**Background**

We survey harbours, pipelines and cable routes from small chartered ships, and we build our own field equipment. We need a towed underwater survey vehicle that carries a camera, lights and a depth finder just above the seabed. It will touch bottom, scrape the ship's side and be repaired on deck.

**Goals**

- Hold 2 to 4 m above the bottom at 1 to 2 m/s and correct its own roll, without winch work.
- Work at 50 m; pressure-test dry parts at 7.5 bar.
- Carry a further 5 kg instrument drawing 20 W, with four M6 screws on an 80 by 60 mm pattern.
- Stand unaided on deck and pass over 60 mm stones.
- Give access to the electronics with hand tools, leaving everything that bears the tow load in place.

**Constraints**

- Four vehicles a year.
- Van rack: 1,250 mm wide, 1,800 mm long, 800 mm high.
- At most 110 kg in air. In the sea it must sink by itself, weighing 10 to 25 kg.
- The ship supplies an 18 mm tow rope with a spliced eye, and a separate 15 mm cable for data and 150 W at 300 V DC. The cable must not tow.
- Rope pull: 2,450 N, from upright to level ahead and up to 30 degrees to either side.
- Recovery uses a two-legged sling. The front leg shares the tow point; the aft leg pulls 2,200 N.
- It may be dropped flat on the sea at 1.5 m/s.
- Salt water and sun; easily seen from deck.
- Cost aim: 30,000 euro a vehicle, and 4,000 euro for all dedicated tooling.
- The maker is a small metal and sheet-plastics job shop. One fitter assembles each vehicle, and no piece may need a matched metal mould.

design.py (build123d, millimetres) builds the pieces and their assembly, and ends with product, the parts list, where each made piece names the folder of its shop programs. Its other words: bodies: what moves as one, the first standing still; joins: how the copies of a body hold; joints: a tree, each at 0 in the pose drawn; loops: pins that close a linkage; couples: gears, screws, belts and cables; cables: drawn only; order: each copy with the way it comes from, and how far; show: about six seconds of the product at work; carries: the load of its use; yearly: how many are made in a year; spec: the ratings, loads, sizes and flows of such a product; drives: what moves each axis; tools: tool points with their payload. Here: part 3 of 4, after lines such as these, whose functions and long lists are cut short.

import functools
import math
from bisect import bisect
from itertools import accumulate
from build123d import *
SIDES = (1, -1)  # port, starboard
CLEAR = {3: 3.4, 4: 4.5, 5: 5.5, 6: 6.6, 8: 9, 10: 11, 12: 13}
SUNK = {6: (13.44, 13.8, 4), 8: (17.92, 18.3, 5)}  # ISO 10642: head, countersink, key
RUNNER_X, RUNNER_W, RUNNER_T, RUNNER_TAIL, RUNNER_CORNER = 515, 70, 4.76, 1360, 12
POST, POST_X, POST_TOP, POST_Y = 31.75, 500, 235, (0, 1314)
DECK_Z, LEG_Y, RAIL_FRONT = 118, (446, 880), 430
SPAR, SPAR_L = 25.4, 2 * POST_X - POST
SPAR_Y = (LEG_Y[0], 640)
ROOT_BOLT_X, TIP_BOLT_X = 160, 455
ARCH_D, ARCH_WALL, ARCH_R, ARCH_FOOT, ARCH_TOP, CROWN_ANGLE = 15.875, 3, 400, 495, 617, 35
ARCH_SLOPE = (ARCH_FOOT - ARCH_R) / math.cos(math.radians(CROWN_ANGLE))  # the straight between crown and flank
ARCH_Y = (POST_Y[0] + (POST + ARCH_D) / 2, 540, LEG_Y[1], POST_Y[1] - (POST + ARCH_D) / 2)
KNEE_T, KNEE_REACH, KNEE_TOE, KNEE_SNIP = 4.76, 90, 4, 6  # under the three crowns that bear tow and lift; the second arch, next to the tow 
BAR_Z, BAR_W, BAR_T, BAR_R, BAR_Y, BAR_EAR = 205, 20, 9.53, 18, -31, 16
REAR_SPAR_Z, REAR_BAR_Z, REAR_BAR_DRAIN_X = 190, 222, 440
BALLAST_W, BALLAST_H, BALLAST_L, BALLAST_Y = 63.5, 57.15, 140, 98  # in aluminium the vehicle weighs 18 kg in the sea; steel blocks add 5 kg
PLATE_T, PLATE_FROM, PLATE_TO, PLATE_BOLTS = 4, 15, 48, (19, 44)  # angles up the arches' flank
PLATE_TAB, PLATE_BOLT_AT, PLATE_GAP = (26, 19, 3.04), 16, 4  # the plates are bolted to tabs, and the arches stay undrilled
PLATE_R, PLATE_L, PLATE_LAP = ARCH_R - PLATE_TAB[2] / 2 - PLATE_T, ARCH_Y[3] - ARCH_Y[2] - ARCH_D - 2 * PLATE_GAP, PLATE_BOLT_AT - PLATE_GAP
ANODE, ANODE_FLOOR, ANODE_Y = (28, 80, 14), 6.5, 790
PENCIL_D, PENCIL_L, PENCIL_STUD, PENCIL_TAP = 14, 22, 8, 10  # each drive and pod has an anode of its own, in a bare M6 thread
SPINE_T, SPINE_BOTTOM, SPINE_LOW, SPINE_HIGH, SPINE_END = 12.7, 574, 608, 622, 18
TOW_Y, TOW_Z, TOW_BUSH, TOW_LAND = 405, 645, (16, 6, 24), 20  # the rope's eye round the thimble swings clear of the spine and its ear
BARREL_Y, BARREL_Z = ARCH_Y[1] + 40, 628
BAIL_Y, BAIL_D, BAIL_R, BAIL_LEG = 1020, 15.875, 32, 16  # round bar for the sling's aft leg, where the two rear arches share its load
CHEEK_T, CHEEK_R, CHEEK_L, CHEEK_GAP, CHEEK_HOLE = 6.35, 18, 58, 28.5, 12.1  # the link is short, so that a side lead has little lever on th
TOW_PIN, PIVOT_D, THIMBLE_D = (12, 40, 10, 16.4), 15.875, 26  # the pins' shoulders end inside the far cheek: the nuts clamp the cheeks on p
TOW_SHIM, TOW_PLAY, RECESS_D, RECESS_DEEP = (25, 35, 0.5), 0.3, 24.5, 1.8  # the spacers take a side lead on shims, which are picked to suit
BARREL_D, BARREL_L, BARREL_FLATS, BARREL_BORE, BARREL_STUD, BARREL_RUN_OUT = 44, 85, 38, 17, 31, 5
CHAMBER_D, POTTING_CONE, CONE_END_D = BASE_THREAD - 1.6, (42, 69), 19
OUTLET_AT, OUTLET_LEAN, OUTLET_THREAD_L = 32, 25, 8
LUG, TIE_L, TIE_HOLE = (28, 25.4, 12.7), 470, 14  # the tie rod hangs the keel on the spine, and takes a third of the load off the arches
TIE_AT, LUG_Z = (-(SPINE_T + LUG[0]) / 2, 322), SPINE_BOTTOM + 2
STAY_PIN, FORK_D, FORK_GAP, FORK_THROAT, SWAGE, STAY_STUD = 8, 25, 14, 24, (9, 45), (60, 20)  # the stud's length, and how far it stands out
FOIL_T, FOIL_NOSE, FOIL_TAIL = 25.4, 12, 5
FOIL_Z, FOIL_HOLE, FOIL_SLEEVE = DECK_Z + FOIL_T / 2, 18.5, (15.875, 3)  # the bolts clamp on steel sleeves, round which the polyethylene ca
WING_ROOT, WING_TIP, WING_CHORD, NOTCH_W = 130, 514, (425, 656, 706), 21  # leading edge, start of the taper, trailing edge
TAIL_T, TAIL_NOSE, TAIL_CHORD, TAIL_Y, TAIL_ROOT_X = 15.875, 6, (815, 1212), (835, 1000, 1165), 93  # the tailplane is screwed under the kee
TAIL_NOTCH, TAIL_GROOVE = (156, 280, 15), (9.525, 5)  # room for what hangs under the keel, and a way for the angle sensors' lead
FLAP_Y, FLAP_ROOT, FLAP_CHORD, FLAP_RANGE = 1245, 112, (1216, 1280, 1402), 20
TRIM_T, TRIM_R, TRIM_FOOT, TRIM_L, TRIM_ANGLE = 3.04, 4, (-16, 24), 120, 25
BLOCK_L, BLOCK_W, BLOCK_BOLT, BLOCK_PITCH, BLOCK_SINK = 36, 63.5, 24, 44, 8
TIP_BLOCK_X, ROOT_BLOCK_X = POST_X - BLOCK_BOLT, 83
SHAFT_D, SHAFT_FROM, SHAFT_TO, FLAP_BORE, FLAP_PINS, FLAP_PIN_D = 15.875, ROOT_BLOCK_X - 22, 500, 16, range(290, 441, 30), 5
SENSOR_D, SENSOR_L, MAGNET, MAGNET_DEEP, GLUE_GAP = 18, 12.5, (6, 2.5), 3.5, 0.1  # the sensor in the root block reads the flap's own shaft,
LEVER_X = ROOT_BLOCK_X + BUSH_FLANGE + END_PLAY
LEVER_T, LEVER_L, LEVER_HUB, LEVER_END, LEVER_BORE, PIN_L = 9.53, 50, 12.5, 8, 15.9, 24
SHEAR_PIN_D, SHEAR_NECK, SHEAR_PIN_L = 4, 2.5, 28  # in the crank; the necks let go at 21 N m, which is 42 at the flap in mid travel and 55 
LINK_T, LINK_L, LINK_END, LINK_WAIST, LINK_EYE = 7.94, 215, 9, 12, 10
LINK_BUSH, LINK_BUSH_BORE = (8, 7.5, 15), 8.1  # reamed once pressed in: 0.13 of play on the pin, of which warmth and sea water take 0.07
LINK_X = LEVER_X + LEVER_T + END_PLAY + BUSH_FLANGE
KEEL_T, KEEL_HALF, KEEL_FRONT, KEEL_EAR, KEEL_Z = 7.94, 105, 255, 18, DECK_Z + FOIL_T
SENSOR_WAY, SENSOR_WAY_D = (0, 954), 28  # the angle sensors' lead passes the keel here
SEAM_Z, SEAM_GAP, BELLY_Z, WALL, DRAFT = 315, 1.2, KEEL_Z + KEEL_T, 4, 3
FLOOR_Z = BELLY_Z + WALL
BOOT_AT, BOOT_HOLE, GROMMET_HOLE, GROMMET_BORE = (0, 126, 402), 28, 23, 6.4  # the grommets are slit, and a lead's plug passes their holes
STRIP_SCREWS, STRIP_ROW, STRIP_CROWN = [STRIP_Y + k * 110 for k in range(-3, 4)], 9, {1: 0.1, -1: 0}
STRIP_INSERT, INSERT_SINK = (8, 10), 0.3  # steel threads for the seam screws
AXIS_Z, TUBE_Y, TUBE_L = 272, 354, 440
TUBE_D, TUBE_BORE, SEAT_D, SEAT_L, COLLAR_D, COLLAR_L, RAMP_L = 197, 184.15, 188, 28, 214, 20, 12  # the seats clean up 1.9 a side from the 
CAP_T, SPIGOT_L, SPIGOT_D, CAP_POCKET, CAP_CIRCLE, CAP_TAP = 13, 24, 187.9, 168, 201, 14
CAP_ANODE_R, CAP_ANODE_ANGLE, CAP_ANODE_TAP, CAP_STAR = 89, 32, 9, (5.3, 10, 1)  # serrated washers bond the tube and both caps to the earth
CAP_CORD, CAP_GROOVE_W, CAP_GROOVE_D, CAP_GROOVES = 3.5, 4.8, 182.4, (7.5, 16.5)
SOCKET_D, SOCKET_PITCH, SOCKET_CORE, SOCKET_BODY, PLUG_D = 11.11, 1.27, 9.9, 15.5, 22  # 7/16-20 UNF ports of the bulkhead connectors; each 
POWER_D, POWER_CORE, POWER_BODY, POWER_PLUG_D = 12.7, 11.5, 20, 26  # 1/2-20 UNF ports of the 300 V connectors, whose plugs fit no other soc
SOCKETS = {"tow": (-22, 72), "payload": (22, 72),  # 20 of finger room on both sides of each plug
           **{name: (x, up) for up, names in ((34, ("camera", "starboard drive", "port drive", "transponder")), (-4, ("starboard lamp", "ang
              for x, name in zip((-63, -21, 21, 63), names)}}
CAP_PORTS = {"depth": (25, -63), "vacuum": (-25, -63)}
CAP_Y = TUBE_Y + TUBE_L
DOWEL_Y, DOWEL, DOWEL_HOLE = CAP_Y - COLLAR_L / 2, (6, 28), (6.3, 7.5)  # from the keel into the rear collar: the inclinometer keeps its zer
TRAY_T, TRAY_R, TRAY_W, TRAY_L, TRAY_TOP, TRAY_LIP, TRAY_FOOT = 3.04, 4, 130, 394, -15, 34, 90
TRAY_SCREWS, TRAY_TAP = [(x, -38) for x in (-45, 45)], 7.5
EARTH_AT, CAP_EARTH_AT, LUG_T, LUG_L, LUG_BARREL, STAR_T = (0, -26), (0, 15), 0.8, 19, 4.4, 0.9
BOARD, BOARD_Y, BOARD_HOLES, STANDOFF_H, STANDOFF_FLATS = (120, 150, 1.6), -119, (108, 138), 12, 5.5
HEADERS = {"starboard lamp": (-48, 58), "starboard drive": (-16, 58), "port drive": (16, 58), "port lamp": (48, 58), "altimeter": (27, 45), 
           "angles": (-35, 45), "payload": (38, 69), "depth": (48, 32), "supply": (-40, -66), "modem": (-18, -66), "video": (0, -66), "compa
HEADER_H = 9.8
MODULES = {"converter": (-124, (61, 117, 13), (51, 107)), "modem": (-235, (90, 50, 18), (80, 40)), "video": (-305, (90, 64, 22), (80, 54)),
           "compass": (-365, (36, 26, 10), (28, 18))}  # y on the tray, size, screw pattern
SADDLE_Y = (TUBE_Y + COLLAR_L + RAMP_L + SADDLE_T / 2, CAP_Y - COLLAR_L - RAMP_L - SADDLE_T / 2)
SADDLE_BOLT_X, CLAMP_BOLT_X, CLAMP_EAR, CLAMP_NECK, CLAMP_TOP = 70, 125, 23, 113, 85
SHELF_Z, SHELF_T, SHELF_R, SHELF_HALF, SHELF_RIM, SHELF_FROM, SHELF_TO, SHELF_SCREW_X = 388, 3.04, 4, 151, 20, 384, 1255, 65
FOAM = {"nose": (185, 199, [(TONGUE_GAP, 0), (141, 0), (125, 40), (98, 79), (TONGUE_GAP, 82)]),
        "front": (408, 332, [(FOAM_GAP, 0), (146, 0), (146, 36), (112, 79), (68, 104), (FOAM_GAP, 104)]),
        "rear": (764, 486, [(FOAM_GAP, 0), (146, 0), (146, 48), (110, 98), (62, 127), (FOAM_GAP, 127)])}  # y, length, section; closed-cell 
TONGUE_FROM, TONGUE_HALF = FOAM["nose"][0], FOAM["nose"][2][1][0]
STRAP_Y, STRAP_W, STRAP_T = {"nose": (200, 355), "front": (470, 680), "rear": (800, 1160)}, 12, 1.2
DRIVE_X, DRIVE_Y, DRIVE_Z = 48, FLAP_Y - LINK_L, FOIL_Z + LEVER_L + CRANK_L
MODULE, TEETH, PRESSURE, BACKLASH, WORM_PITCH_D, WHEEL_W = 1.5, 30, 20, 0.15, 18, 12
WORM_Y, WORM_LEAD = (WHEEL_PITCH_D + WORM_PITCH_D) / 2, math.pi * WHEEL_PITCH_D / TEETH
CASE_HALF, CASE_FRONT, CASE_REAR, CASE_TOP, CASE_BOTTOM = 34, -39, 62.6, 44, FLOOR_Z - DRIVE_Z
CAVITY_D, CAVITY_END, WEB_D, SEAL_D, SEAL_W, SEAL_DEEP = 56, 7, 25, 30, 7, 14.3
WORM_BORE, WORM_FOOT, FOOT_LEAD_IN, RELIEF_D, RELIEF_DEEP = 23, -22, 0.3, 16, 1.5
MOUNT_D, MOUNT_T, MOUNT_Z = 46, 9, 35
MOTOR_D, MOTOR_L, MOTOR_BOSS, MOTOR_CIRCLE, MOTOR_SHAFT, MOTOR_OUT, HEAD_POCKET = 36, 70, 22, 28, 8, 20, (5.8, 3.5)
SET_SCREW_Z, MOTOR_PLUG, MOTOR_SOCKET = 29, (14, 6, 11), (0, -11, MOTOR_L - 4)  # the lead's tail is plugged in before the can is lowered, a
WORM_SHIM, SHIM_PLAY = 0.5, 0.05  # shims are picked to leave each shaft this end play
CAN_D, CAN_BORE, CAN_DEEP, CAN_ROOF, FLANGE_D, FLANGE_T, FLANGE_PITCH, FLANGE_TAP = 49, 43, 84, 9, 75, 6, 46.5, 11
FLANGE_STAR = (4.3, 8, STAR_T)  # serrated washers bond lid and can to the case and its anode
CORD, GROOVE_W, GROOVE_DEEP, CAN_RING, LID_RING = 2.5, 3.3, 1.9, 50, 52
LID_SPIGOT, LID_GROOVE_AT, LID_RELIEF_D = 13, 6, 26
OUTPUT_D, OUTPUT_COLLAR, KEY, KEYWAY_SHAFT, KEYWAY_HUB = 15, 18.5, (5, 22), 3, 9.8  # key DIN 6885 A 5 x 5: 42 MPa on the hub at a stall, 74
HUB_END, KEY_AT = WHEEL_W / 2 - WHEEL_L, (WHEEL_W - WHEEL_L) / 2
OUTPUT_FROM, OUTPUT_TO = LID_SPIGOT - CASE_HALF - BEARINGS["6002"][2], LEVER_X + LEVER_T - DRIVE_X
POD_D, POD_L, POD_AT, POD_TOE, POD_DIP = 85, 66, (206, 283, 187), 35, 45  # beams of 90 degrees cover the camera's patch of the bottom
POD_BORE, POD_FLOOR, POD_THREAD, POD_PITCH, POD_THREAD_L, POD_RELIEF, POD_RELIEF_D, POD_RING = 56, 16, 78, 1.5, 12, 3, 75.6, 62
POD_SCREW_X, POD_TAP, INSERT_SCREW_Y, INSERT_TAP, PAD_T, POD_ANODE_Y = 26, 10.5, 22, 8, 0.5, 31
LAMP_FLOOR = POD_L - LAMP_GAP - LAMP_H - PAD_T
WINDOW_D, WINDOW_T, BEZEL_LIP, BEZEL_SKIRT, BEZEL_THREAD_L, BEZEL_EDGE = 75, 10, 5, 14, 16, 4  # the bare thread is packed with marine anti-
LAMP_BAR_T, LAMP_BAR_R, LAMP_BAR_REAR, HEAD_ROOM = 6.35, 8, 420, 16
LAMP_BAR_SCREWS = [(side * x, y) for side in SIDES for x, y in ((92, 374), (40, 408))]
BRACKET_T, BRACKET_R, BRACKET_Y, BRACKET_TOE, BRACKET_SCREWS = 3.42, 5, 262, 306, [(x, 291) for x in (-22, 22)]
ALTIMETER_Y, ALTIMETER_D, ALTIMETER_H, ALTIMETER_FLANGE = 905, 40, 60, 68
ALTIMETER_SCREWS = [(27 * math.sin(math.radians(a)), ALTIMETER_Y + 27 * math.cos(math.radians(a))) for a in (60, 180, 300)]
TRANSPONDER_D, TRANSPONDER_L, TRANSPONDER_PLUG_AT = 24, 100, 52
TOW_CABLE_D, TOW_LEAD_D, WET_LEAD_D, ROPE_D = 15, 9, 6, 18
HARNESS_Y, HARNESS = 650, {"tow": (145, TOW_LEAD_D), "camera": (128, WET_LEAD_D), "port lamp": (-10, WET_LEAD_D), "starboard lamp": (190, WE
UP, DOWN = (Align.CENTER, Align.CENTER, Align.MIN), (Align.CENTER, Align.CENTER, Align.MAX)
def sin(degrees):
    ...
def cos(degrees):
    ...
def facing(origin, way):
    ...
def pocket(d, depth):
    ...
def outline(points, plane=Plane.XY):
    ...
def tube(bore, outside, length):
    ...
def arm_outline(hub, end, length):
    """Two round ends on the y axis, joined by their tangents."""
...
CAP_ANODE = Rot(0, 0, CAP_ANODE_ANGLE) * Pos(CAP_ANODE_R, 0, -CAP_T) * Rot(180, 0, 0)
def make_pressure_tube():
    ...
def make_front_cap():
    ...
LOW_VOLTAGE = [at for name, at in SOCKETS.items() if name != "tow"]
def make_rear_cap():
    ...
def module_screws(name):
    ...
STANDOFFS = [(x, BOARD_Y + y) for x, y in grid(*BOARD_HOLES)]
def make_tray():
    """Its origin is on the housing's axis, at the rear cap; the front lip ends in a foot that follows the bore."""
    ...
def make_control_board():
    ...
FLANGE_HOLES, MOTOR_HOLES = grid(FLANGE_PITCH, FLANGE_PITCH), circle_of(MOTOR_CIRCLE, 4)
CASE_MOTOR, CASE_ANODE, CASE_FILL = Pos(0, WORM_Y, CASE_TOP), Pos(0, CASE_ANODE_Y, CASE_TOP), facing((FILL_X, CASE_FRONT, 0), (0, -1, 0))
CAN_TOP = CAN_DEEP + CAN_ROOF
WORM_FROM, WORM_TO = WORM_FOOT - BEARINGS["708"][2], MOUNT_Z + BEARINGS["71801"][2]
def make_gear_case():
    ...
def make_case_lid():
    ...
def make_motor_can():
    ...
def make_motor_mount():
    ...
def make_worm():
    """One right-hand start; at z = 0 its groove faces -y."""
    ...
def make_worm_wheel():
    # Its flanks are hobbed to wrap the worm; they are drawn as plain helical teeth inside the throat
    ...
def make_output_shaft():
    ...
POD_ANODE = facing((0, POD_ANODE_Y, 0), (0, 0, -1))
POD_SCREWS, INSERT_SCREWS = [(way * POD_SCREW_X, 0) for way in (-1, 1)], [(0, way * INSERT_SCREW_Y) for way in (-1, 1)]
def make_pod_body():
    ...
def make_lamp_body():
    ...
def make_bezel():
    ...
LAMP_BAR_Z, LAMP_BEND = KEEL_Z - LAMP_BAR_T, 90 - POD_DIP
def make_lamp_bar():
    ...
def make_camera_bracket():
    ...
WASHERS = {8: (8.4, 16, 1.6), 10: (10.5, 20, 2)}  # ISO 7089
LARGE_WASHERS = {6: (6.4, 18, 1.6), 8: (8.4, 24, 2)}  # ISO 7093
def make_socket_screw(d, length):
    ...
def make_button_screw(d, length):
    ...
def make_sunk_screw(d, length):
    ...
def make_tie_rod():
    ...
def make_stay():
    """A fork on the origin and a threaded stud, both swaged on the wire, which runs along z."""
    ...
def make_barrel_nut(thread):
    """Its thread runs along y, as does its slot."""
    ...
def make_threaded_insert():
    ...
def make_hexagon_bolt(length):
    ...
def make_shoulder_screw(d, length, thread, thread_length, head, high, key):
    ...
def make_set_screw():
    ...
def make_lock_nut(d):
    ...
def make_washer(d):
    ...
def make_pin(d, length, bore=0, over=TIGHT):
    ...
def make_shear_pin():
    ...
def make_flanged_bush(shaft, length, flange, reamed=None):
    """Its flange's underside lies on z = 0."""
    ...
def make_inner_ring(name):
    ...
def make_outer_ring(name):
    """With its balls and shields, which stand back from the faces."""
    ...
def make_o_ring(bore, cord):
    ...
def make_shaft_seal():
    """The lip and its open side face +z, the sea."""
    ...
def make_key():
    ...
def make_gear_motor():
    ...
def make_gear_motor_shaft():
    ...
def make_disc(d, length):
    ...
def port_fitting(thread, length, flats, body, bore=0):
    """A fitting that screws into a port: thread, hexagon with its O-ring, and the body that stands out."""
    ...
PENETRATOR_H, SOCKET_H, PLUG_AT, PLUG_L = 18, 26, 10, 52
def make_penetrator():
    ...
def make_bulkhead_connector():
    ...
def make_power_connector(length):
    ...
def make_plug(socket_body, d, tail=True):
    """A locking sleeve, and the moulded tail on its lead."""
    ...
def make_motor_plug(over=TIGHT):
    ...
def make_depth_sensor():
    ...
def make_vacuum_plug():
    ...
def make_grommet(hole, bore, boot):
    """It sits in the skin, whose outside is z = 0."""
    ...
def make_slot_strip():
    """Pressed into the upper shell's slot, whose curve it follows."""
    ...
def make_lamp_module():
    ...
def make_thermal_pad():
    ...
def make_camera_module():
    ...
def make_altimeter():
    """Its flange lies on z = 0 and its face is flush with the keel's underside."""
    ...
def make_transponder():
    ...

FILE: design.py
def make_module(name):
    """A cased unit, with tapped holes in the face that lies on z = 0."""
    y, size, _ = MODULES[name]
    with BuildPart() as module:
        Box(*size, align=UP)
        fillet(module.edges().filter_by(Axis.Z), 2)
        with Locations(*[(a, b - y, 7) for a, b in module_screws(name)]):
            pocket(3, 7)
    return module.part


def make_standoff():
    with BuildPart() as standoff:
        Cylinder(0.59 * STANDOFF_FLATS, STANDOFF_H, align=UP)
        chamfer(standoff.edges().filter_by(GeomType.CIRCLE), 0.08 * STANDOFF_FLATS)
        with BuildSketch():
            RegularPolygon(STANDOFF_FLATS / 2, 6, major_radius=False, rotation=30)
        extrude(amount=STANDOFF_H, mode=Mode.INTERSECT)
        Hole(3 / 2)
    return standoff.part


def make_earth_lug():
    """Its barrel points to -x."""
    with BuildPart() as lug:
        Cylinder(4, LUG_T, align=UP)
        Box(LUG_L / 2, 3, LUG_T, align=(Align.MAX, Align.CENTER, Align.MIN))
        with Locations(facing((-LUG_L, 0, LUG_BARREL / 2 + 0.1), (1, 0, 0))):
            Cylinder(LUG_BARREL / 2, 0.6 * LUG_L, align=UP)
        Hole(4.3 / 2)
    return lug.part


def make_leak_probe():
    with BuildPart() as probe:
        Box(24, 10, 3, align=UP)
    return probe.part


def make_anode():
    with BuildPart() as anode:
        Box(*ANODE, align=UP)
        chamfer(anode.edges().group_by(Axis.Z)[-1], 4)
        with Locations((0, 0, ANODE[2])):
            CounterBoreHole(CLEAR[6] / 2, 12 / 2, ANODE[2] - ANODE_FLOOR)
    return anode.part


def make_pencil_anode():
    return port_fitting(6, PENCIL_STUD, PENCIL_D, [(PENCIL_D - 0.2, 6), (PENCIL_D - 0.2, PENCIL_L - 2), (PENCIL_D - 4, PENCIL_L)])


def make_lashing(d):
    """A tie round an arch, on the origin, and what lies on it toward +y."""
    reach = (ARCH_D + d) / 2
    with BuildPart() as tie:
        extrude(arm_outline(ARCH_D / 2 + 1.8, d / 2 + 1.8, reach), 4.5, both=True)
        with Locations((0, reach + d / 2 + 3)):
            Box(10, 6, 13)
        extrude(arm_outline(ARCH_D / 2, d / 2, reach), 8, both=True, mode=Mode.SUBTRACT)
    return tie.part


def make_harness_tie():
    """Round the pressure tube, whose axis is z, and the four leads that run forward along it."""
    def loop(out):
        return [Rot(0, 0, angle - 90) * arm_outline(TUBE_D / 2 + out, d / 2 + 0.2 + out, (TUBE_D + d) / 2 + 0.2) for angle, d in HARNESS.values()]
    with BuildPart() as tie:
        for shape in loop(1.8):
            extrude(shape, 4.5, both=True)
        with Locations(Rot(0, 0, 50) * Pos(TUBE_D / 2 + 4, 0)):
            Box(6, 10, 13)
        for shape in loop(0):
            extrude(shape, 8, both=True, mode=Mode.SUBTRACT)
    return tie.part


def make_foam_strap(which):
    side, rim = (TONGUE_HALF, SHELF_T) if which == "nose" else (SHELF_HALF + SHELF_T, SHELF_RIM)
    heel, _, *flank = FOAM[which][2]
    inside = outline([heel, (side, 0), (side, rim), *((x, z + SHELF_T) for x, z in flank)], Plane.XZ)
    outside = offset(inside, STRAP_T)
    with BuildPart() as strap:
        extrude(outside, STRAP_W / 2, both=True)
        with Locations((120, 0, 0)):
            Box(14, STRAP_W + 4, 7, align=DOWN)
        extrude(inside, STRAP_W, both=True, mode=Mode.SUBTRACT)
    return strap.part


# ---------------------------------------------------------------- places
def on_arch(y, run, out=0):
    """A place on an arch, run from its crown along the tube (to port if positive): z along the tube, y outward."""
    crown = ARCH_R * math.radians(CROWN_ANGLE)
    straight = min(max(abs(run) - crown, 0), ARCH_SLOPE)
    angle, side = math.degrees((abs(run) - straight) / ARCH_R), math.copysign(1, run)
    x, z = (ARCH_R + out) * sin(angle) + straight * cos(CROWN_ANGLE), ARCH_TOP - ARCH_R + (ARCH_R + out) * cos(angle) - straight * sin(CROWN_ANGLE)
    return Location(Plane((side * x, y, z), x_dir=(0, 1, 0), z_dir=(cos(angle), 0, -side * sin(angle))))


def each(places, points, z=0, then=Location()):
    return [place * Pos(x, y, z) * then for place in places for x, y in points]


FLIP, ACROSS = Rot(180, 0, 0), Location(Plane.YZ)
HANGING = Location(Plane((0, 0, 0), x_dir=(0, -1, 0), z_dir=(1, 0, 0)))
ORIGIN = [Location()]
WINGS = [Pos(side * WING_ROOT, WING_CHORD[0], FOIL_Z) * Rot(0, 90 - 90 * side, 0) for side in SIDES]
FLAPS = [Pos(side * FLAP_ROOT, FLAP_Y, FOIL_Z) * Rot(0, 90 - 90 * side, 0) for side in SIDES]
TIP_BOLTS = [(side * TIP_BOLT_X, y) for y in SPAR_Y for side in SIDES]
PLATE_TABS = [on_flank(side, angle, PLATE_R + PLATE_T, y + way * ARCH_D / 2) * Rot(0, 0, 90 - 90 * way) for side in SIDES for y, way in zip(ARCH_Y[2:], SIDES) for angle in PLATE_BOLTS]
PLATE_SCREWS = [tab * Pos(PLATE_BOLT_AT, 0, -PLATE_T) for tab in PLATE_TABS]
KNEES = [outboard(side, 0, y, 0) * Location(Plane.XZ.offset(-KNEE_T / 2)) for y in ARCH_Y[1:] for side in SIDES]
TAIL_Z = KEEL_Z - TAIL_T
TAIL_SEATS = each(ORIGIN, TAIL_TIPS, KEEL_Z) + each(ORIGIN, TAIL_ROOTS, TAIL_Z, FLIP)
TIP_BLOCKS = [outboard(side, TIP_BLOCK_X, FLAP_Y, FOIL_Z) * Rot(0, 180, 0) * HANGING for side in SIDES]
ROOT_BLOCKS = [outboard(side, ROOT_BLOCK_X, FLAP_Y, FOIL_Z) * HANGING for side in SIDES]
BLOCK_SCREWS = [facing((way * BLOCK_PITCH / 2, FOIL_T / 2 - BLOCK_SINK, -BLOCK_BOLT), (0, 1, 0)) for way in (-1, 1)]
FRONT_CAP = Pos(0, TUBE_Y, AXIS_Z) * Rot(0, 0, 180) * Location(Plane.XZ)
REAR_CAP = Pos(0, CAP_Y, AXIS_Z) * Location(Plane.XZ)
ANODES = [*(Pos(side * POST_X, ANODE_Y, DECK_Z - POST) * FLIP for side in SIDES), Pos(0, ANODE_Y + 30, KEEL_Z) * FLIP, FRONT_CAP * CAP_ANODE]
TOW_PINS = [Pos(0, TOW_Y, TOW_Z + rise) * ACROSS for rise in (0, CHEEK_L)]
CHEEK_OUT = CHEEK_GAP / 2 + CHEEK_T
BARREL = Pos(-SPINE_T / 2, BARREL_Y, BARREL_Z) * Rot(0, 180, 0) * HANGING * Rot(0, 0, OUTLET_LEAN)
CLEVIS = STAY * ACROSS * Pos(0, 0, FORK_D / 2)
OUTPUTS = [drive * ACROSS for drive in DRIVES]
LIDS = [output * Pos(0, 0, -CASE_HALF) for output in OUTPUTS]
WORMS = [drive * Pos(0, WORM_Y, 0) for drive in DRIVES]
CANS = [drive * CASE_MOTOR for drive in DRIVES]
OUTPUT_BEARINGS, LID_BEARINGS = ([output * Pos(0, 0, z) for output in OUTPUTS] for z in (CAVITY_END, OUTPUT_FROM))
LID_SCREWS, CAN_SCREWS = each(LIDS, FLANGE_HOLES, -FLANGE_T, FLIP), each(CANS, FLANGE_HOLES, FLANGE_T)
LINK_Z, LINK_PIN_L = FOIL_Z + LEVER_L, 10
LINKS = [outboard(side, LINK_X + LINK_T, FLAP_Y - LINK_L / 2, LINK_Z) * Rot(0, 0, 180) * ACROSS for side in SIDES]
TRAY = Pos(0, CAP_Y, AXIS_Z)
EARTH, CAP_EARTH = TRAY * Pos(*EARTH_AT, TRAY_TOP), REAR_CAP * Pos(*CAP_EARTH_AT)
EARTH_LUGS = [EARTH * Pos(0, 0, STAR_T), *(stud * Pos(0, 0, STAR_T + under) * Rot(0, 0, 180) for stud, under in ((EARTH, LUG_T), (CAP_EARTH, 0)))]
POWER_PORTS = [REAR_CAP * Pos(*SOCKETS["tow"], -CAP_T) * FLIP, BARREL * OUTLET]
SADDLES = [Pos(0, y, AXIS_Z) * Location(Plane.XZ) for y in SADDLE_Y]
PODS = [*LAMPS, CAMERA]
PADS = [pod * Pos(0, 0, floor) for pod, floor in zip(PODS, (LAMP_FLOOR, LAMP_FLOOR, POD_FLOOR))]
TOW_LASHINGS = [(ARCH_Y[0], -425), (ARCH_Y[0], -235), (ARCH_Y[1], -200), (ARCH_Y[1], -160)]
TRANSPONDER_RUN, LEAD_LASHINGS = 302, (110, 190)
TRANSPONDER = on_arch(ARCH_Y[3], TRANSPONDER_RUN, (ARCH_D + TRANSPONDER_D) / 2)
SEAM_INSERTS = [strip * strip_screw(half, y) * Pos(0, 0, -INSERT_SINK) for strip in STRIPS for half in SIDES for y in STRIP_SCREWS]
PLUGGED = [at for name, at in SOCKETS.items() if name not in ("tow", "payload")]


def foam_places(which):
    start, length, _ = FOAM[which]
    return [outboard(side, 0, start + length / 2, SHELF_Z + SHELF_T) for side in SIDES]


def strap_places(which):
    return [outboard(side, 0, y, SHELF_Z) for side in SIDES for y in STRAP_Y[which]]


def sunk_in(places, d):
    """Heads lie a little under the mouths of their countersinks."""
    return [place * Pos(0, 0, (SUNK[d][0] - SUNK[d][1]) / 2) for place in places]


def module_place(name):
    under = name == "converter"
    return TRAY * Pos(0, MODULES[name][0], TRAY_TOP - TRAY_T * under) * Rot(0, 180 * under, 0)


if __name__ == "__main__":
    runner, end_post, rail_post, side_rail, spar = make_runner(), make_end_post(), make_rail_post(), make_side_rail(), make_spar()
    arch, ballast, side_plate = make_arch(), make_ballast_block(), make_side_plate()
    cheek, tow_spacer, wing, flap, flap_shaft, block = make_tow_cheek(), make_tow_spacer(), make_wing(), make_flap(), make_flap_shaft(), make_bearing_block()
    lever, crank, link, strip, saddle, saddle_cap = make_lever(), make_crank(), make_link(), make_seam_strip(), make_saddle(), make_saddle_cap()
    case, lid, can, mount, worm, wheel, output = make_gear_case(), make_case_lid(), make_motor_can(), make_motor_mount(), make_worm(), make_worm_wheel(), make_output_shaft()

    def at(places, piece):
        return [place * piece for place in places]
    assembly = Compound(children=[
        *at([Pos(side * RUNNER_X, 0, 0) for side in SIDES], runner),  # Runner
        *at([Pos(side * POST_X, y, RUNNER_T) for y in POST_Y for side in SIDES], end_post),  # End post
        *at([Pos(side * POST_X, y, RUNNER_T) for y in LEG_Y for side in SIDES], rail_post),  # Rail post
        *at([Pos(side * POST_X, RAIL_FRONT, DECK_Z - POST / 2) for side in SIDES], side_rail),  # Side rail
        *at([Pos(0, y, DECK_Z - SPAR / 2) for y in SPAR_Y], spar),  # Spar
        *at([outboard(side, POST_X - POST / 2, POST_Y[0], BAR_Z) * ACROSS for side in SIDES], make_post_sleeve()),  # Post sleeve
        *at([Pos(side * POST_X, y, DECK_Z - POST) for side in SIDES for y in RAIL_HOLES], make_rail_sleeve()),  # Rail sleeve
        *at([Pos(x, y, DECK_Z - SPAR) for y in SPAR_Y for x in SPAR_HOLES], make_spar_sleeve()),  # Spar sleeve
        Pos(0, POST_Y[1], REAR_SPAR_Z) * make_rear_spar(),  # Rear spar-1
        *at(each(ORIGIN, HANGER_BOLTS, BELLY_Z + TRIM_T), make_hanger()),  # Hanger
        Pos(0, POST_Y[1], REAR_BAR_Z) * make_rear_crossbar(),  # Rear crossbar-1
        *at([outboard(side, TIP_BOLT_X, y, DECK_Z) for side in SIDES for y in TAIL_Y], make_tail_lug()),  # Tail lug
        *at([Pos(0, y, 0) for y in (ARCH_Y[0], *ARCH_Y[2:])], arch),  # Arch
        Pos(0, ARCH_Y[1], 0) * make_tow_arch(),  # Tow arch-1
        *at(KNEES, make_knee()),  # Knee
        *at(PLATE_TABS, make_plate_tab()),  # Plate tab
        Pos(-SPINE_T / 2, 0, 0) * ACROSS * make_spine(),  # Spine-1
        Pos(0, BAIL_Y, ARCH_TOP) * make_lifting_bail(),  # Lifting bail-1
        STAY * make_stay(),  # Stay-1
        CLEVIS * make_shoulder_screw(STAY_PIN, FORK_D, 6, 11, 13, 5.5, 4),  # Stay pin-1
        CLEVIS * FLIP * Pos(0, 0, FORK_D) * make_lock_nut(6),  # Stay pin nut-1
        STAY_FOOT * make_stay_block(),  # Stay block-1
        *at(sunk_in(each(ORIGIN, STAY_BOLTS, KEEL_Z, FLIP), 8), make_sunk_screw(8, 25)),  # Stay block screw
        STAY_FOOT * STAY_MOUTH * make_washer(8),  # Stay washer-1
        STAY_FOOT * STAY_MOUTH * Pos(0, 0, WASHERS[8][2]) * make_lock_nut(8),  # Stay nut-1
        Pos(*TIE_AT, LUG_Z) * make_tie_lug(),  # Tie lug-1
        Pos(*TIE_AT, (LUG_Z + LUG[2] + KEEL_Z - WASHERS[8][2] + TIE_L) / 2) * make_tie_rod(),  # Tie rod-1
        Pos(*TIE_AT, KEEL_Z) * FLIP * make_washer(8),  # Tie washer-1
        *at([Pos(*TIE_AT, LUG_Z + LUG[2]), Pos(*TIE_AT, KEEL_Z - WASHERS[8][2]) * FLIP], make_lock_nut(8)),  # Tie nut
        Pos(0, POST_Y[0], BAR_Z) * make_front_crossbar(),  # Front crossbar-1
        *at([outboard(side, POST_X - POST / 2, POST_Y[0], BAR_Z) * Rot(0, -90, 0) for side in SIDES], make_hexagon_bolt(55)),  # Crossbar bolt
        *at([outboard(side, POST_X + POST / 2 + BAR_T, POST_Y[0], BAR_Z) * ACROSS for side in SIDES], make_lock_nut(8)),  # Crossbar nut
        *at([Pos(side * RUNNER_X, BALLAST_Y, RUNNER_T) for side in SIDES], ballast),  # Ballast block
        *at(sunk_in([Pos(side * RUNNER_X, y, 0) * FLIP for side in SIDES for y in BALLAST_SCREWS], 6), make_sunk_screw(6, 16)),  # Ballast screw
        on_flank(1, (PLATE_FROM + PLATE_TO) / 2, PLATE_R + PLATE_T, sum(ARCH_Y[2:]) / 2) * Rot(0, 0, 90) * FLIP * side_plate,  # Port side plate-1
        on_flank(-1, (PLATE_FROM + PLATE_TO) / 2, PLATE_R + PLATE_T, sum(ARCH_Y[2:]) / 2) * Rot(0, 0, -90) * FLIP * side_plate,  # Starboard side plate-1
        *at([place * FLIP for place in PLATE_SCREWS], make_button_screw(5, 25)),  # Plate screw
        *at([place * Pos(0, 0, PLATE_T + PLATE_TAB[2]) for place in PLATE_SCREWS], make_lock_nut(5)),  # Plate nut
        *at(ANODES, make_anode()),  # Anode
        *at([place * Pos(0, 0, ANODE_FLOOR) for place in ANODES[:2]], make_socket_screw(6, 50)),  # Anode bolt
        *at([Pos(side * POST_X, ANODE_Y, DECK_Z) for side in SIDES], make_lock_nut(6)),  # Anode nut
        *at([place * Pos(0, 0, ANODE_FLOOR) for place in ANODES[2:]], make_socket_screw(6, 14)),  # Anode screw
        *at([drive * CASE_ANODE for drive in DRIVES] + [place * POD_ANODE for place in PODS], make_pencil_anode()),  # Pencil anode
        *at([TOW_PINS[0] * turn * Pos(0, 0, SPINE_T / 2) for turn in (Location(), FLIP)], make_flanged_bush(*TOW_BUSH)),  # Tow bush
        *at([TOW_PINS[0] * turn * Pos(0, 0, SPINE_T / 2) for turn in (Location(), FLIP)], tube(*TOW_SHIM)),  # Tow shim
        TOW_PINS[0] * Pos(0, 0, -CHEEK_GAP / 2) * make_pivot_sleeve(),  # Pivot sleeve-1
        *at([TOW_PINS[0] * Pos(0, 0, z) for z in (CHEEK_GAP / 2, -CHEEK_OUT)], cheek),  # Tow cheek
        *at([TOW_PINS[0] * turn * Pos(0, 0, -CHEEK_GAP / 2) for turn in (FLIP, Location())], tow_spacer),  # Tow spacer
        TOW_PINS[1] * Pos(0, 0, -CHEEK_GAP / 2) * make_thimble(),  # Thimble-1
        *at([pin * Pos(0, 0, CHEEK_OUT) for pin in TOW_PINS], make_shoulder_screw(*TOW_PIN, 18, 9, 6)),  # Tow pin
        *at([pin * FLIP * Pos(0, 0, CHEEK_OUT) for pin in TOW_PINS], make_washer(10)),  # Tow washer
        *at([pin * FLIP * Pos(0, 0, CHEEK_OUT + WASHERS[10][2]) for pin in TOW_PINS], make_lock_nut(10)),  # Tow nut
        BARREL * make_termination_barrel(),  # Termination barrel-1
        BARREL * make_barrel_base(),  # Barrel base-1
        POWER_PORTS[1] * make_power_connector(OUTLET_THREAD_L),  # Power outlet-1
        BARREL * FLIP * Pos(0, 0, SPINE_T) * make_lock_nut(12),  # Barrel nut-1
        *at(WINGS, wing),  # Wing
        *at(each(ORIGIN, TIP_BOLTS + ROOT_BOLTS, DECK_Z), make_foil_sleeve()),  # Foil sleeve
        *at(each(ORIGIN, TIP_BOLTS, KEEL_Z), tube(*LARGE_WASHERS[8])),  # Wing washer
        *at(each(ORIGIN, TIP_BOLTS, KEEL_Z + LARGE_WASHERS[8][2]), make_button_screw(8, 65)),  # Wing screw
        *at(each(ORIGIN, TIP_BOLTS, DECK_Z - SPAR, FLIP), make_lock_nut(8)),  # Wing nut
        Pos(0, TAIL_CHORD[0], TAIL_Z + TAIL_T / 2) * make_tailplane(),  # Tailplane-1
        *at(each(ORIGIN, TAIL_TIPS + TAIL_ROOTS, TAIL_Z), make_tail_sleeve()),  # Tail sleeve
        *at(TAIL_SEATS, tube(*LARGE_WASHERS[6])),  # Tail washer
        *at([place * Pos(0, 0, LARGE_WASHERS[6][2]) for place in TAIL_SEATS], make_button_screw(6, 25)),  # Tail screw
        Pos(0, POST_Y[1], BELLY_Z) * make_trim_tab(),  # Trim tab-1
        *at(each(ORIGIN, HANGER_BOLTS, KEEL_Z, FLIP), make_socket_screw(8, 25)),  # Hanger bolt
        *at(each(ORIGIN, ROOT_BOLTS, DECK_Z - SPAR, FLIP), make_hexagon_bolt(70)),  # Keel bolt
        *at(each(ORIGIN, ROOT_BOLTS, BELLY_Z), make_lock_nut(8)),  # Keel nut
        *at(FLAPS, flap),  # Flap
        *at([outboard(side, SHAFT_FROM, FLAP_Y, FOIL_Z) for side in SIDES], flap_shaft),  # Flap shaft
        *at([Pos(side * x, FLAP_Y, FOIL_Z - PIN_L / 2) for side in SIDES for x in FLAP_PINS], make_pin(FLAP_PIN_D, PIN_L, 3)),  # Flap pin
        *at(TIP_BLOCKS + ROOT_BLOCKS, block),  # Bearing block
        *at(TIP_BLOCKS + ROOT_BLOCKS, make_flanged_bush(16, 17, 24)),  # Flap bush
        *at([place * Pos(0, 0, -BLOCK_L) for place in ROOT_BLOCKS], make_disc(SENSOR_D - GLUE_GAP, SENSOR_L)),  # Angle sensor
        *at([outboard(side, SHAFT_FROM + MAGNET_DEEP - MAGNET[1], FLAP_Y, FOIL_Z) * ACROSS for side in SIDES], make_disc(*MAGNET)),  # Sensor magnet
        *at([place * screw for place in TIP_BLOCKS for screw in BLOCK_SCREWS], make_socket_screw(6, 60)),  # Tip block bolt
        *at([place * screw * FLIP * Pos(0, 0, FOIL_T - BLOCK_SINK + POST) for place in TIP_BLOCKS for screw in BLOCK_SCREWS], make_lock_nut(6)),  # Tip block nut
        *at([place * screw for place in ROOT_BLOCKS for screw in BLOCK_SCREWS], make_socket_screw(6, 25)),  # Root block screw
        *at([outboard(side, LEVER_X, FLAP_Y, FOIL_Z) * ACROSS for side in SIDES], lever),  # Lever
        *at([facing((x, y - PIN_L / 2, FOIL_Z), (0, 1, 0)) for x, y in LEVER_SLOTS], make_pin(FLAP_PIN_D, PIN_L, 3)),  # Lever pin
        *at(LINKS, link),  # Link
        *at(each(LINKS, [(-LINK_L / 2, 0), (LINK_L / 2, 0)], LINK_T), make_flanged_bush(*LINK_BUSH, LINK_BUSH_BORE)),  # Link bush
        *at([outboard(side, LEVER_X + LEVER_T + LINK_PIN_L, y, LINK_Z) * ACROSS for side in SIDES for y in (DRIVE_Y, FLAP_Y)], make_shoulder_screw(8, LINK_PIN_L, 6, 11, 13, 5.5, 4)),  # Link pin
        *at([outboard(side, LEVER_X, DRIVE_Y, DRIVE_Z) * HANGING for side in SIDES], crank),  # Crank
        *at([facing((x, DRIVE_Y - SHEAR_PIN_L / 2, DRIVE_Z), (0, 1, 0)) for x, _ in LEVER_SLOTS], make_shear_pin()),  # Shear pin
        *at(DRIVES, case),  # Gear case
        *at(LIDS, lid),  # Case lid
        *at([place * Pos(0, 0, LID_GROOVE_AT) for place in LIDS], make_o_ring(LID_RING, CORD)),  # Lid O-ring
        *at(LID_SCREWS, tube(*FLANGE_STAR)),  # Lid lock washer
        *at([place * Pos(0, 0, STAR_T) for place in LID_SCREWS], make_socket_screw(4, 16)),  # Lid screw
        *at(OUTPUTS, output),  # Output shaft
        *at(OUTPUTS, wheel),  # Worm wheel

        *at([place * Pos(OUTPUT_D / 2 - KEYWAY_SHAFT, 0, KEY_AT) * Rot(0, 90, 0) for place in OUTPUTS], make_key()),  # Wheel key
        *at([place * Pos(0, 0, WHEEL_W / 2) for place in OUTPUTS], tube(OUTPUT_D + 0.1, 21, CAVITY_END - WHEEL_W / 2 - SHIM_PLAY)),  # Wheel spacer
        *at(OUTPUT_BEARINGS, make_inner_ring("6202")),  # Output bearing inner ring
        *at(OUTPUT_BEARINGS, make_outer_ring("6202")),  # Output bearing outer ring
        *at(LID_BEARINGS, make_inner_ring("6002")),  # Lid bearing inner ring
        *at(LID_BEARINGS, make_outer_ring("6002")),  # Lid bearing outer ring
        *at([place * Pos(0, 0, CASE_HALF - SEAL_DEEP + k * SEAL_W) for place in OUTPUTS for k in (0, 1)], make_shaft_seal()),  # Shaft seal
        *at(WORMS, worm),  # Worm
        *at([place * Pos(0, 0, WORM_FOOT + SHIM_PLAY) for place in WORMS], tube(8.1, 14, WORM_SHIM - SHIM_PLAY)),  # Worm shim
        *at([place * Pos(0, 0, WORM_FROM) for place in WORMS], make_inner_ring("708")),  # Foot bearing inner ring
        *at([place * Pos(0, 0, WORM_FROM) for place in WORMS], make_outer_ring("708")),  # Foot bearing outer ring
        *at([place * Pos(0, 0, MOUNT_Z) for place in WORMS], make_inner_ring("71801")),  # Neck bearing inner ring
        *at([place * Pos(0, 0, MOUNT_Z) for place in WORMS], make_outer_ring("71801")),  # Neck bearing outer ring
        *at([place * Pos(MOTOR_SHAFT / 2 + 5, 0, SET_SCREW_Z) * ACROSS for place in WORMS], make_set_screw()),  # Worm set screw
        *at([place * Pos(0, 0, MOUNT_Z) for place in WORMS], mount),  # Motor mount
        *at(CANS, make_gear_motor()),  # Gear motor
        *at(CANS, make_gear_motor_shaft()),  # Gear motor shaft
        *at([place * Pos(*MOTOR_SOCKET) for place in CANS], make_motor_plug()),  # Motor plug
        *at(each(WORMS, MOTOR_HOLES, MOUNT_Z, FLIP), make_socket_screw(3, 14)),  # Motor screw
        *at(CANS, can),  # Motor can
        *at([place * Pos(0, 0, -GROOVE_DEEP / 2) for place in CANS], make_o_ring(CAN_RING, CORD)),  # Can O-ring
        *at(CAN_SCREWS, tube(*FLANGE_STAR)),  # Can lock washer
        *at([place * Pos(0, 0, STAR_T) for place in CAN_SCREWS], make_socket_screw(4, 16)),  # Can screw
        *at([place * Pos(0, 0, CAN_TOP) for place in CANS] + [place * FLIP for place in PODS], make_penetrator()),  # Penetrator
        *at(each(ORIGIN, DRIVE_BOLTS, KEEL_Z, FLIP), make_socket_screw(6, 25)),  # Drive bolt
        Pos(0, 0, KEEL_Z) * make_keel(),  # Keel-1
        Pos(0, DOWEL_Y, KEEL_Z) * make_pin(*DOWEL, over=0.012),  # Housing dowel-1
        make_lower_shell(),  # Lower shell-1
        make_upper_shell(),  # Upper shell-1
        make_tail_cover(),  # Tail cover-1
        make_slot_strip(),  # Slot strip-1
        *at(STRIPS, strip),  # Seam strip
        *at(SEAM_INSERTS, make_threaded_insert()),  # Seam insert
        *at(SEAM_SCREWS[-1] + SEAM_SCREWS[1], make_button_screw(5, 16)),  # Seam screw
        grommets()[0] * make_grommet(BOOT_HOLE, TOW_LEAD_D + 0.6, 20),  # Tow lead boot-1
        *at([*grommets()[1:], Pos(*SENSOR_WAY, FLOOR_Z)], make_grommet(GROMMET_HOLE, GROMMET_BORE, 3)),  # Grommet
        *at(SADDLES, saddle),  # Saddle
        *at(SADDLES, saddle_cap),  # Saddle cap
        *at(each(SADDLES, nut_seats(SADDLE_MOUTHS, 8)), make_barrel_nut(8)),  # Saddle nut
        *at(each(SADDLES, nut_seats(SHELF_MOUTHS, 6)), make_barrel_nut(6)),  # Shelf nut
        *at(each(ORIGIN, SADDLE_BOLTS, KEEL_Z, FLIP), make_socket_screw(8, 40)),  # Saddle bolt
        *at([Pos(side * CLAMP_BOLT_X, y, AXIS_Z + CLAMP_EAR) for y in SADDLE_Y for side in SIDES], make_washer(8)),  # Clamp washer
        *at([Pos(side * CLAMP_BOLT_X, y, AXIS_Z + CLAMP_EAR + WASHERS[8][2]) for y in SADDLE_Y for side in SIDES], make_socket_screw(8, 55)),  # Clamp screw
        Pos(0, 0, SHELF_Z) * make_port_shelf(),  # Port shelf-1
        Pos(0, 0, SHELF_Z) * make_starboard_shelf(),  # Starboard shelf-1
        *at(each(ORIGIN, SHELF_SCREWS, SHELF_Z + SHELF_T), make_button_screw(6, 25)),  # Shelf screw
        *at(foam_places("nose"), make_nose_foam()),  # Nose foam
        *at(foam_places("front"), make_front_foam()),  # Front foam
        *at(foam_places("rear"), make_rear_foam()),  # Rear foam
        *at(strap_places("nose"), make_foam_strap("nose")),  # Nose foam strap
        *at(strap_places("front"), make_foam_strap("front")),  # Front foam strap
        *at(strap_places("rear"), make_foam_strap("rear")),  # Rear foam strap
        FRONT_CAP * make_pressure_tube(),  # Pressure tube-1
        Pos(0, HARNESS_Y, AXIS_Z) * Location(Plane.XZ) * make_harness_tie(),  # Harness tie-1
        FRONT_CAP * make_front_cap(),  # Front cap-1
        REAR_CAP * make_rear_cap(),  # Rear cap-1
        *at([cap * Pos(0, 0, z) for cap in (FRONT_CAP, REAR_CAP) for z in CAP_GROOVES], make_o_ring(CAP_GROOVE_D, CAP_CORD)),  # Cap O-ring
        *at(each([FRONT_CAP, REAR_CAP], CAP_HOLES, -CAP_T, FLIP), tube(*CAP_STAR)),  # Cap lock washer
        *at(each([FRONT_CAP, REAR_CAP], CAP_HOLES, -CAP_T - CAP_STAR[2], FLIP), make_socket_screw(5, 25)),  # Cap screw
        POWER_PORTS[0] * make_power_connector(CAP_T),  # Power inlet-1
        *at([port * Pos(0, 0, PLUG_AT) for port in POWER_PORTS], make_plug(POWER_BODY, POWER_PLUG_D)),  # Power plug
        *at(each([REAR_CAP], LOW_VOLTAGE, -CAP_T, FLIP), make_bulkhead_connector()),  # Bulkhead connector
        *at([*each([REAR_CAP], PLUGGED, -CAP_T - PLUG_AT, FLIP), TRANSPONDER * Pos(0, 0, TRANSPONDER_PLUG_AT)], make_plug(SOCKET_BODY, PLUG_D)),  # Cable plug
        REAR_CAP * Pos(*SOCKETS["payload"], -CAP_T - PLUG_AT) * FLIP * make_plug(SOCKET_BODY, PLUG_D, tail=False),  # Dummy plug-1
        REAR_CAP * Pos(*CAP_PORTS["depth"], -CAP_T) * FLIP * make_depth_sensor(),  # Depth sensor-1
        *at([REAR_CAP * Pos(*CAP_PORTS["vacuum"], -CAP_T) * FLIP, *(drive * CASE_FILL for drive in DRIVES)], make_vacuum_plug()),  # Vacuum plug
        TRAY * make_tray(),  # Tray-1
        *at(each([REAR_CAP], TRAY_SCREWS, TRAY_T), make_socket_screw(4, 8)),  # Tray screw
        *at([EARTH, CAP_EARTH], tube(4.3, 8, STAR_T)),  # Earth lock washer
        *at(EARTH_LUGS, make_earth_lug()),  # Earth lug
        EARTH_LUGS[1] * Pos(0, 0, LUG_T) * make_socket_screw(4, 12),  # Earth screw-1
        EARTH_LUGS[2] * Pos(0, 0, LUG_T) * make_socket_screw(4, 8),  # Cap earth screw-1
        EARTH * FLIP * Pos(0, 0, TRAY_T) * make_lock_nut(4),  # Earth nut-1
        *at(each([TRAY], STANDOFFS, TRAY_TOP), make_standoff()),  # Standoff
        TRAY * Pos(0, BOARD_Y, TRAY_TOP + STANDOFF_H) * make_control_board(),  # Control board-1
        *at(each([TRAY], STANDOFFS, TRAY_TOP + STANDOFF_H + BOARD[2]), make_socket_screw(3, 6)),  # Board screw
        *at(each([TRAY], STANDOFFS + [hole for name in ("modem", "video", "compass") for hole in module_screws(name)], TRAY_TOP - TRAY_T, FLIP), make_socket_screw(3, 8)),  # Module screw
        *at(each([TRAY], module_screws("converter"), TRAY_TOP), make_socket_screw(3, 8)),  # Converter screw
        module_place("converter") * make_module("converter"),  # Power converter-1
        module_place("modem") * make_module("modem"),  # Modem-1
        module_place("video") * make_module("video"),  # Video server-1
        module_place("compass") * make_module("compass"),  # Compass-1
        TRAY * facing((0, TRAY_T - TRAY_L, 10 - TRAY_FOOT), (0, 1, 0)) * Rot(0, 0, 90) * make_leak_probe(),  # Leak probe-1
        make_lamp_bar(),  # Lamp bar-1
        *at(each(ORIGIN, LAMP_BAR_SCREWS, LAMP_BAR_Z, FLIP), make_socket_screw(6, 14)),  # Lamp bar screw
        make_camera_bracket(),  # Camera bracket-1
        *at(each(ORIGIN, BRACKET_SCREWS, FLOOR_Z + BRACKET_T), make_socket_screw(5, 14)),  # Bracket screw
        *at(LAMPS, make_lamp_body()),  # Lamp body
        CAMERA * make_pod_body(),  # Pod body-1
        *at(PODS, make_bezel()),  # Bezel
        *at([place * Pos(0, 0, POD_L) for place in PODS], make_disc(WINDOW_D, WINDOW_T)),  # Window
        *at([place * Pos(0, 0, POD_L - GROOVE_DEEP / 2) for place in PODS], make_o_ring(POD_RING, CORD)),  # Window O-ring
        *at(PADS, make_thermal_pad()),  # Thermal pad
        *at([place * Pos(0, 0, PAD_T) for place in PADS[:2]], make_lamp_module()),  # Lamp module
        PADS[2] * Pos(0, 0, PAD_T) * make_camera_module(),  # Camera module-1
        *at(each(PADS, INSERT_SCREWS, PAD_T + 3), make_socket_screw(3, 10)),  # Insert screw
        *at(each(LAMPS, POD_SCREWS, -LAMP_BAR_T, FLIP), make_socket_screw(5, 14)),  # Lamp screw
        *at(each([CAMERA], POD_SCREWS, -BRACKET_T, FLIP), make_socket_screw(5, 12)),  # Pod screw
        Pos(0, ALTIMETER_Y, FLOOR_Z) * make_altimeter(),  # Altimeter-1
        *at(each(ORIGIN, ALTIMETER_SCREWS, FLOOR_Z + 5), make_socket_screw(5, 16)),  # Altimeter screw
        TRANSPONDER * make_transponder(),  # Transponder-1
        *at([on_arch(ARCH_Y[3], TRANSPONDER_RUN + way * 28) for way in (-1, 1)], make_lashing(TRANSPONDER_D)),  # Transponder tie
        *at([on_arch(y, run) for y, run in TOW_LASHINGS], make_lashing(TOW_CABLE_D + 0.4)),  # Cable lashing
        *at([on_arch(ARCH_Y[3], run) for run in LEAD_LASHINGS], make_lashing(WET_LEAD_D + 0.4)),  # Lead lashing
    ])


# ---------------------------------------------------------------- wiring
def lead(d, finish, corners, body="sled"):
    """A cable along straight runs between corners, with the widest bends that fit."""
    points = [Vector(p) for p in corners]
    ways = [(b - a).normalized() for a, b in zip(points, points[1:])]
    runs = [(b - a).length for a, b in zip(points, points[1:])]
    need = [0, *(math.tan(math.radians(a.get_angle(b)) / 2) + 1e-6 for a, b in zip(ways, ways[1:])), 0]
    through = [(points[0], ways[0])]
    for k in range(1, len(points) - 1):
        back = need[k] * min(runs[k - 1] / (need[k - 1] + need[k]), runs[k] / (need[k] + need[k + 1]), 12 * d)
        through += [(points[k] - ways[k - 1] * back, ways[k - 1]), (points[k] + ways[k] * back, ways[k])]
    through.append((points[-1], ways[-1]))
    through = [b for a, b in zip([None, *through], through) if a is None or (b[0] - a[0]).length > 0.5]
    return {"d": d, "finish": finish, "through": [[body, [round(v, 2) for v in p], [round(v, 3) for v in way]] for p, way in through]}


def along(place, *heights):
    return [(place * Pos(0, 0, z)).position for z in heights]


def wet_lead(name, corners, d=WET_LEAD_D, finish="black rubber"):
    """From its plug on the rear cap."""
    x, up = SOCKETS[name]
    y = CAP_Y + CAP_T
    return lead(d, finish, [(x, y + SOCKET_H, AXIS_Z + up), (x, y + PLUG_AT + PLUG_L + 5 * d, AXIS_Z + up), *corners])


def under_tie(name):
    """A lead's short straight run on the pressure tube, from aft."""
    angle, d = HARNESS[name]
    radius = (TUBE_D + d) / 2 + 0.2
    return [(radius * cos(angle), HARNESS_Y + run, AXIS_Z + radius * sin(angle)) for run in (35, -60)]


def dry_lead(corners, finish="grey plastic", d=3):
    """Inside the housing, measured from the middle of the rear cap."""
    return lead(d, finish, [(TRAY * Pos(*p)).position for p in corners])


def header(name, rise=12):
    """Down into a header of the control board."""
    x, y = HEADERS[name]
    top = TRAY_TOP + STANDOFF_H + BOARD[2]
    return [(x, BOARD_Y + y, top + HEADER_H + rise), (x, BOARD_Y + y, top)]


def socket(name, run=0):
    x, up = SOCKETS[name]
    return [(x, 0, up), *([(x, -run, up)] if run else [])]


def to_header(name):
    """From a socket to its header; the leads of the lowest row first climb over the board."""
    x, up = SOCKETS[name]
    level = header(name)[0][2]
    return [*socket(name, 12), (x, -32, level), *header(name)] if up < level else [*socket(name), *header(name, 12 + up - level)]


def module_top(name, x, rise=12, y=0):
    middle, size, _ = MODULES[name]
    return [(x, middle + y, TRAY_TOP + size[2] + rise), (x, middle + y, TRAY_TOP + size[2])]


def harness():
    boot, shoulder, *flanks = grommets()
    converter_y, converter_z = MODULES["converter"][0], TRAY_TOP - TRAY_T - MODULES["converter"][1][2]
    on_cable, on_lead = (ARCH_D + TOW_CABLE_D + 0.4) / 2, (ARCH_D + WET_LEAD_D + 0.4) / 2

    def by_arch(y, out, *runs):
        return [on_arch(y, run, out).position for run in runs]

    def lashed(y, out, run, way, reach=20):
        return along(on_arch(y, run, out), -way * reach, way * reach)
    turn, seated = along(TRANSPONDER, TRANSPONDER_PLUG_AT + PLUG_L + 25, TRANSPONDER_PLUG_AT + SOCKET_H - PLUG_AT)
    lug_wires = [[(lug * Pos(-LUG_L - run, 0, LUG_BARREL / 2)).position for run in (20, 0)] for lug in EARTH_LUGS]
    bail, in_groove = BAIL_R + BAIL_D / 2, KEEL_Z - TAIL_GROOVE[1] / 2
    under_keel = [(SENSOR_WAY[1], 215), (SENSOR_WAY[1], FOIL_Z), (SENSOR_WAY[1] + 18, FOIL_Z), (DRIVE_Y, in_groove), (TAIL_CHORD[1] + 6, in_groove), (FLAP_Y, FOIL_Z)]
    cables = [
        lead(TOW_CABLE_D, "#e6e0c8 rubber", [(-900, 10, 336), (-700, 10, 306), (-500, 14, 362), *lashed(ARCH_Y[0], on_cable, TOW_LASHINGS[0][1], 1, 24),
                                            *along(on_arch(*TOW_LASHINGS[1], on_cable), -60, 62), (-300, 470, 540), *along(on_arch(ARCH_Y[1], -180, on_cable), -75, 32),
                                            *along(BARREL, BARREL_L + 18, POTTING_CONE[1])]),
        wet_lead("tow", [(-122, 905, 335), (-122, 738, 335), *under_tie("tow"), (-122, 460, 335), (-122, 260, 335), (-92, 180, 335), *along(boot, -40, 42),
                         (-125, 130, 540), (-112, 280, 600), (-75, 400, 650), *along(POWER_PORTS[1], PLUG_AT + PLUG_L + 35, SOCKET_H)], TOW_LEAD_D, "#e6e0c8 rubber"),
        wet_lead("camera", [(-106, 895, 362), (-106, 738, 362), *under_tie("camera"), (-106, 460, 362), (-106, 300, 362), *along(CAMERA, -55, POD_FLOOR + PAD_T)]),
        wet_lead("altimeter", [(0, ALTIMETER_Y, 238), (0, ALTIMETER_Y, KEEL_Z + ALTIMETER_H)]),
        wet_lead("transponder", [(125, 960, 350), (110, ARCH_Y[3], 350), *along(shoulder, -45, 40), (215, ARCH_Y[3] - 30, 545), (40, ARCH_Y[3] - 70, 645),
                                 *along(on_arch(ARCH_Y[3], LEAD_LASHINGS[0], on_lead), -55, 40), *along(on_arch(ARCH_Y[3], LEAD_LASHINGS[1], on_lead), 30),
                                 *by_arch(ARCH_Y[3] - 30, 24, 275), *by_arch(ARCH_Y[3] - 45, 26, 350), turn - Vector(0, 45, 0), turn, seated])]
    for side, name, lamp, flank, can_place, block in zip(SIDES, ("port", "starboard"), LAMPS, flanks, CANS, ROOT_BLOCKS):
        coil, plug_y = CAN_BORE / 2 - 6, MOTOR_SOCKET[1]
        tail = [(0, 0), (coil, 0), (coil, coil), (-coil, coil), (-coil, plug_y), (-MOTOR_PLUG[0] / 2, plug_y)]
        cables += [
            wet_lead(f"{name} lamp", [(side * 150, 895, 250), (side * 150, 736, 250), *under_tie(f"{name} lamp"), (side * 112, 530, 243), *along(flank, -50, 32),
                                      (side * 236, 400, 232), *along(lamp, -55, LAMP_FLOOR + PAD_T)]),
            wet_lead(f"{name} drive", [(side * 25, 945, 380), *along(can_place, CAN_TOP + PENETRATOR_H + 20, CAN_DEEP)]),
            lead(2.5, "grey plastic", [*along(can_place, CAN_DEEP), *(place.position for place in each([can_place], tail, MOTOR_L + 4))]),
            wet_lead("angles", [*((side * 1.5, y, z) for y, z in under_keel), *along(block, -BLOCK_L)], 3),
            *(dry_lead([(x + way * 1.5, y, z) for x, y, z in to_header(f"{name} {load}")], f"{colour} plastic", 2.5)
              for load, colours in (("lamp", ("red", "black")), ("drive", ("blue", "grey"))) for way, colour in zip(SIDES, colours))]
    return cables + [
        *(dry_lead(to_header(name)) for name in ("altimeter", "transponder", "angles", "payload")),
        dry_lead([*socket("tow", 18), (-72, -45, 20), (-72, -45, -44), (-15, converter_y + 45, converter_z - 16), (-15, converter_y + 45, converter_z)], "orange plastic", 4),
        lead(2.5, "green and yellow plastic", [*((TRAY * Pos(*p)).position for p in socket("tow", 12)), lug_wires[0][0] + Vector(0, 0, 50), *lug_wires[0]]),
        lead(2.5, "green and yellow plastic", [*lug_wires[1][::-1], *lug_wires[2]]),
        *(dry_lead([*socket(name), *module_top("modem", x, 52)]) for name, x in (("tow", -35), ("payload", 15))),
        dry_lead([*socket("camera"), *module_top("video", -16, 48)], "black plastic"),
        dry_lead([(CAP_PORTS["depth"][0], 0, CAP_PORTS["depth"][1]), (CAP_PORTS["depth"][0], -25, CAP_PORTS["depth"][1]), (74, -60, -38), (74, -87, 20), *header("depth")]),
        dry_lead([(-15, converter_y - 45, converter_z), (-15, converter_y - 45, converter_z - 16), (-72, -185, -44), (-72, -185, 24), *header("supply", 16)], "red plastic", 4),
        dry_lead([*module_top("modem", HEADERS["modem"][0], 17, 12)[::-1], *header("modem")]),
        dry_lead([*module_top("video", HEADERS["video"][0], 20, 20)[::-1], *header("video", 18)], "red plastic"),
        dry_lead([*module_top("video", 32, 14, 20)[::-1], *module_top("modem", 32, 18, -12)], "white plastic"),
        dry_lead([*module_top("compass", 8, 42)[::-1], *header("compass", 28)]),
        dry_lead([(0, TRAY_T + 3 - TRAY_L, 10 - TRAY_FOOT), (0, 35 - TRAY_L, 10 - TRAY_FOOT), (74, -260, -40), (74, -205, 20), *header("leak")], d=2),
        # The tow rope is spliced round the thimble, the sling's aft leg is a slip line through the bail, the steadying line is tied to a post; their knots are left off
        lead(ROPE_D, "#e9e2c9 rope", [(0, TOW_Y, TOW_Z + CHEEK_L + THIMBLE_D / 2), (0, TOW_Y + 20, 850), (0, 670, 1110)], "tow link"),
        lead(ROPE_D, "#e9e2c9 rope", [(0, BAIL_Y - bail * sin(35), ARCH_TOP + BAIL_LEG + bail * cos(35)), (0, 695, 1110)]),
        lead(8, "#e9e2c9 rope", [(-POST_X - POST / 2, POST_Y[1], 100), (-900, POST_Y[1], 130)])]


# ---------------------------------------------------------------- product
def copies(piece, *numbers):
    return [f"{piece}-{k}" for k in numbers]


def first(piece, count, start=1):
    return copies(piece, *range(start, start + count))


def share(piece, k, count=1):
    """The copies of a piece that belong to the k-th unit."""
    return first(piece, count, (k - 1) * count + 1)


def put(names, way=None, travel=60, **more):
    return {"put": names if isinstance(names, list) else [names], **({"from": [round(v, 4) for v in way], "travel": travel} if way else {}), **more}


def group(name, steps):
    return {"group": name, "steps": steps}


def z_of(place, sign=1):
    return tuple(Plane(place).z_dir * sign)


def thread(male, d, pitch, z0, z1, x=0, y=0):
    return {"male": male, "d": d, "pitch": pitch, "from": [x, y, z0], "to": [x, y, z1]}


def made(name, material, finish, **more):
    return {name: {"folder": name.lower().replace(" ", "_"), "material": material, "finish": finish, **more}}


def unit(name, material, finish, grams, **more):
    return {"bought": name, "material": material, "finish": finish, "grams": grams, **more}


def module_threads(name):
    return [thread(False, 3, 0.5, 0, 7, x, y - MODULES[name][0]) for x, y in module_screws(name)]


STEEL, ALLOY, SHEET, YELLOW, BLACK = "stainless steel 316", "aluminium 6061-T6", "aluminium 5052-H32", "#ecc21e plastic", "black anodised"
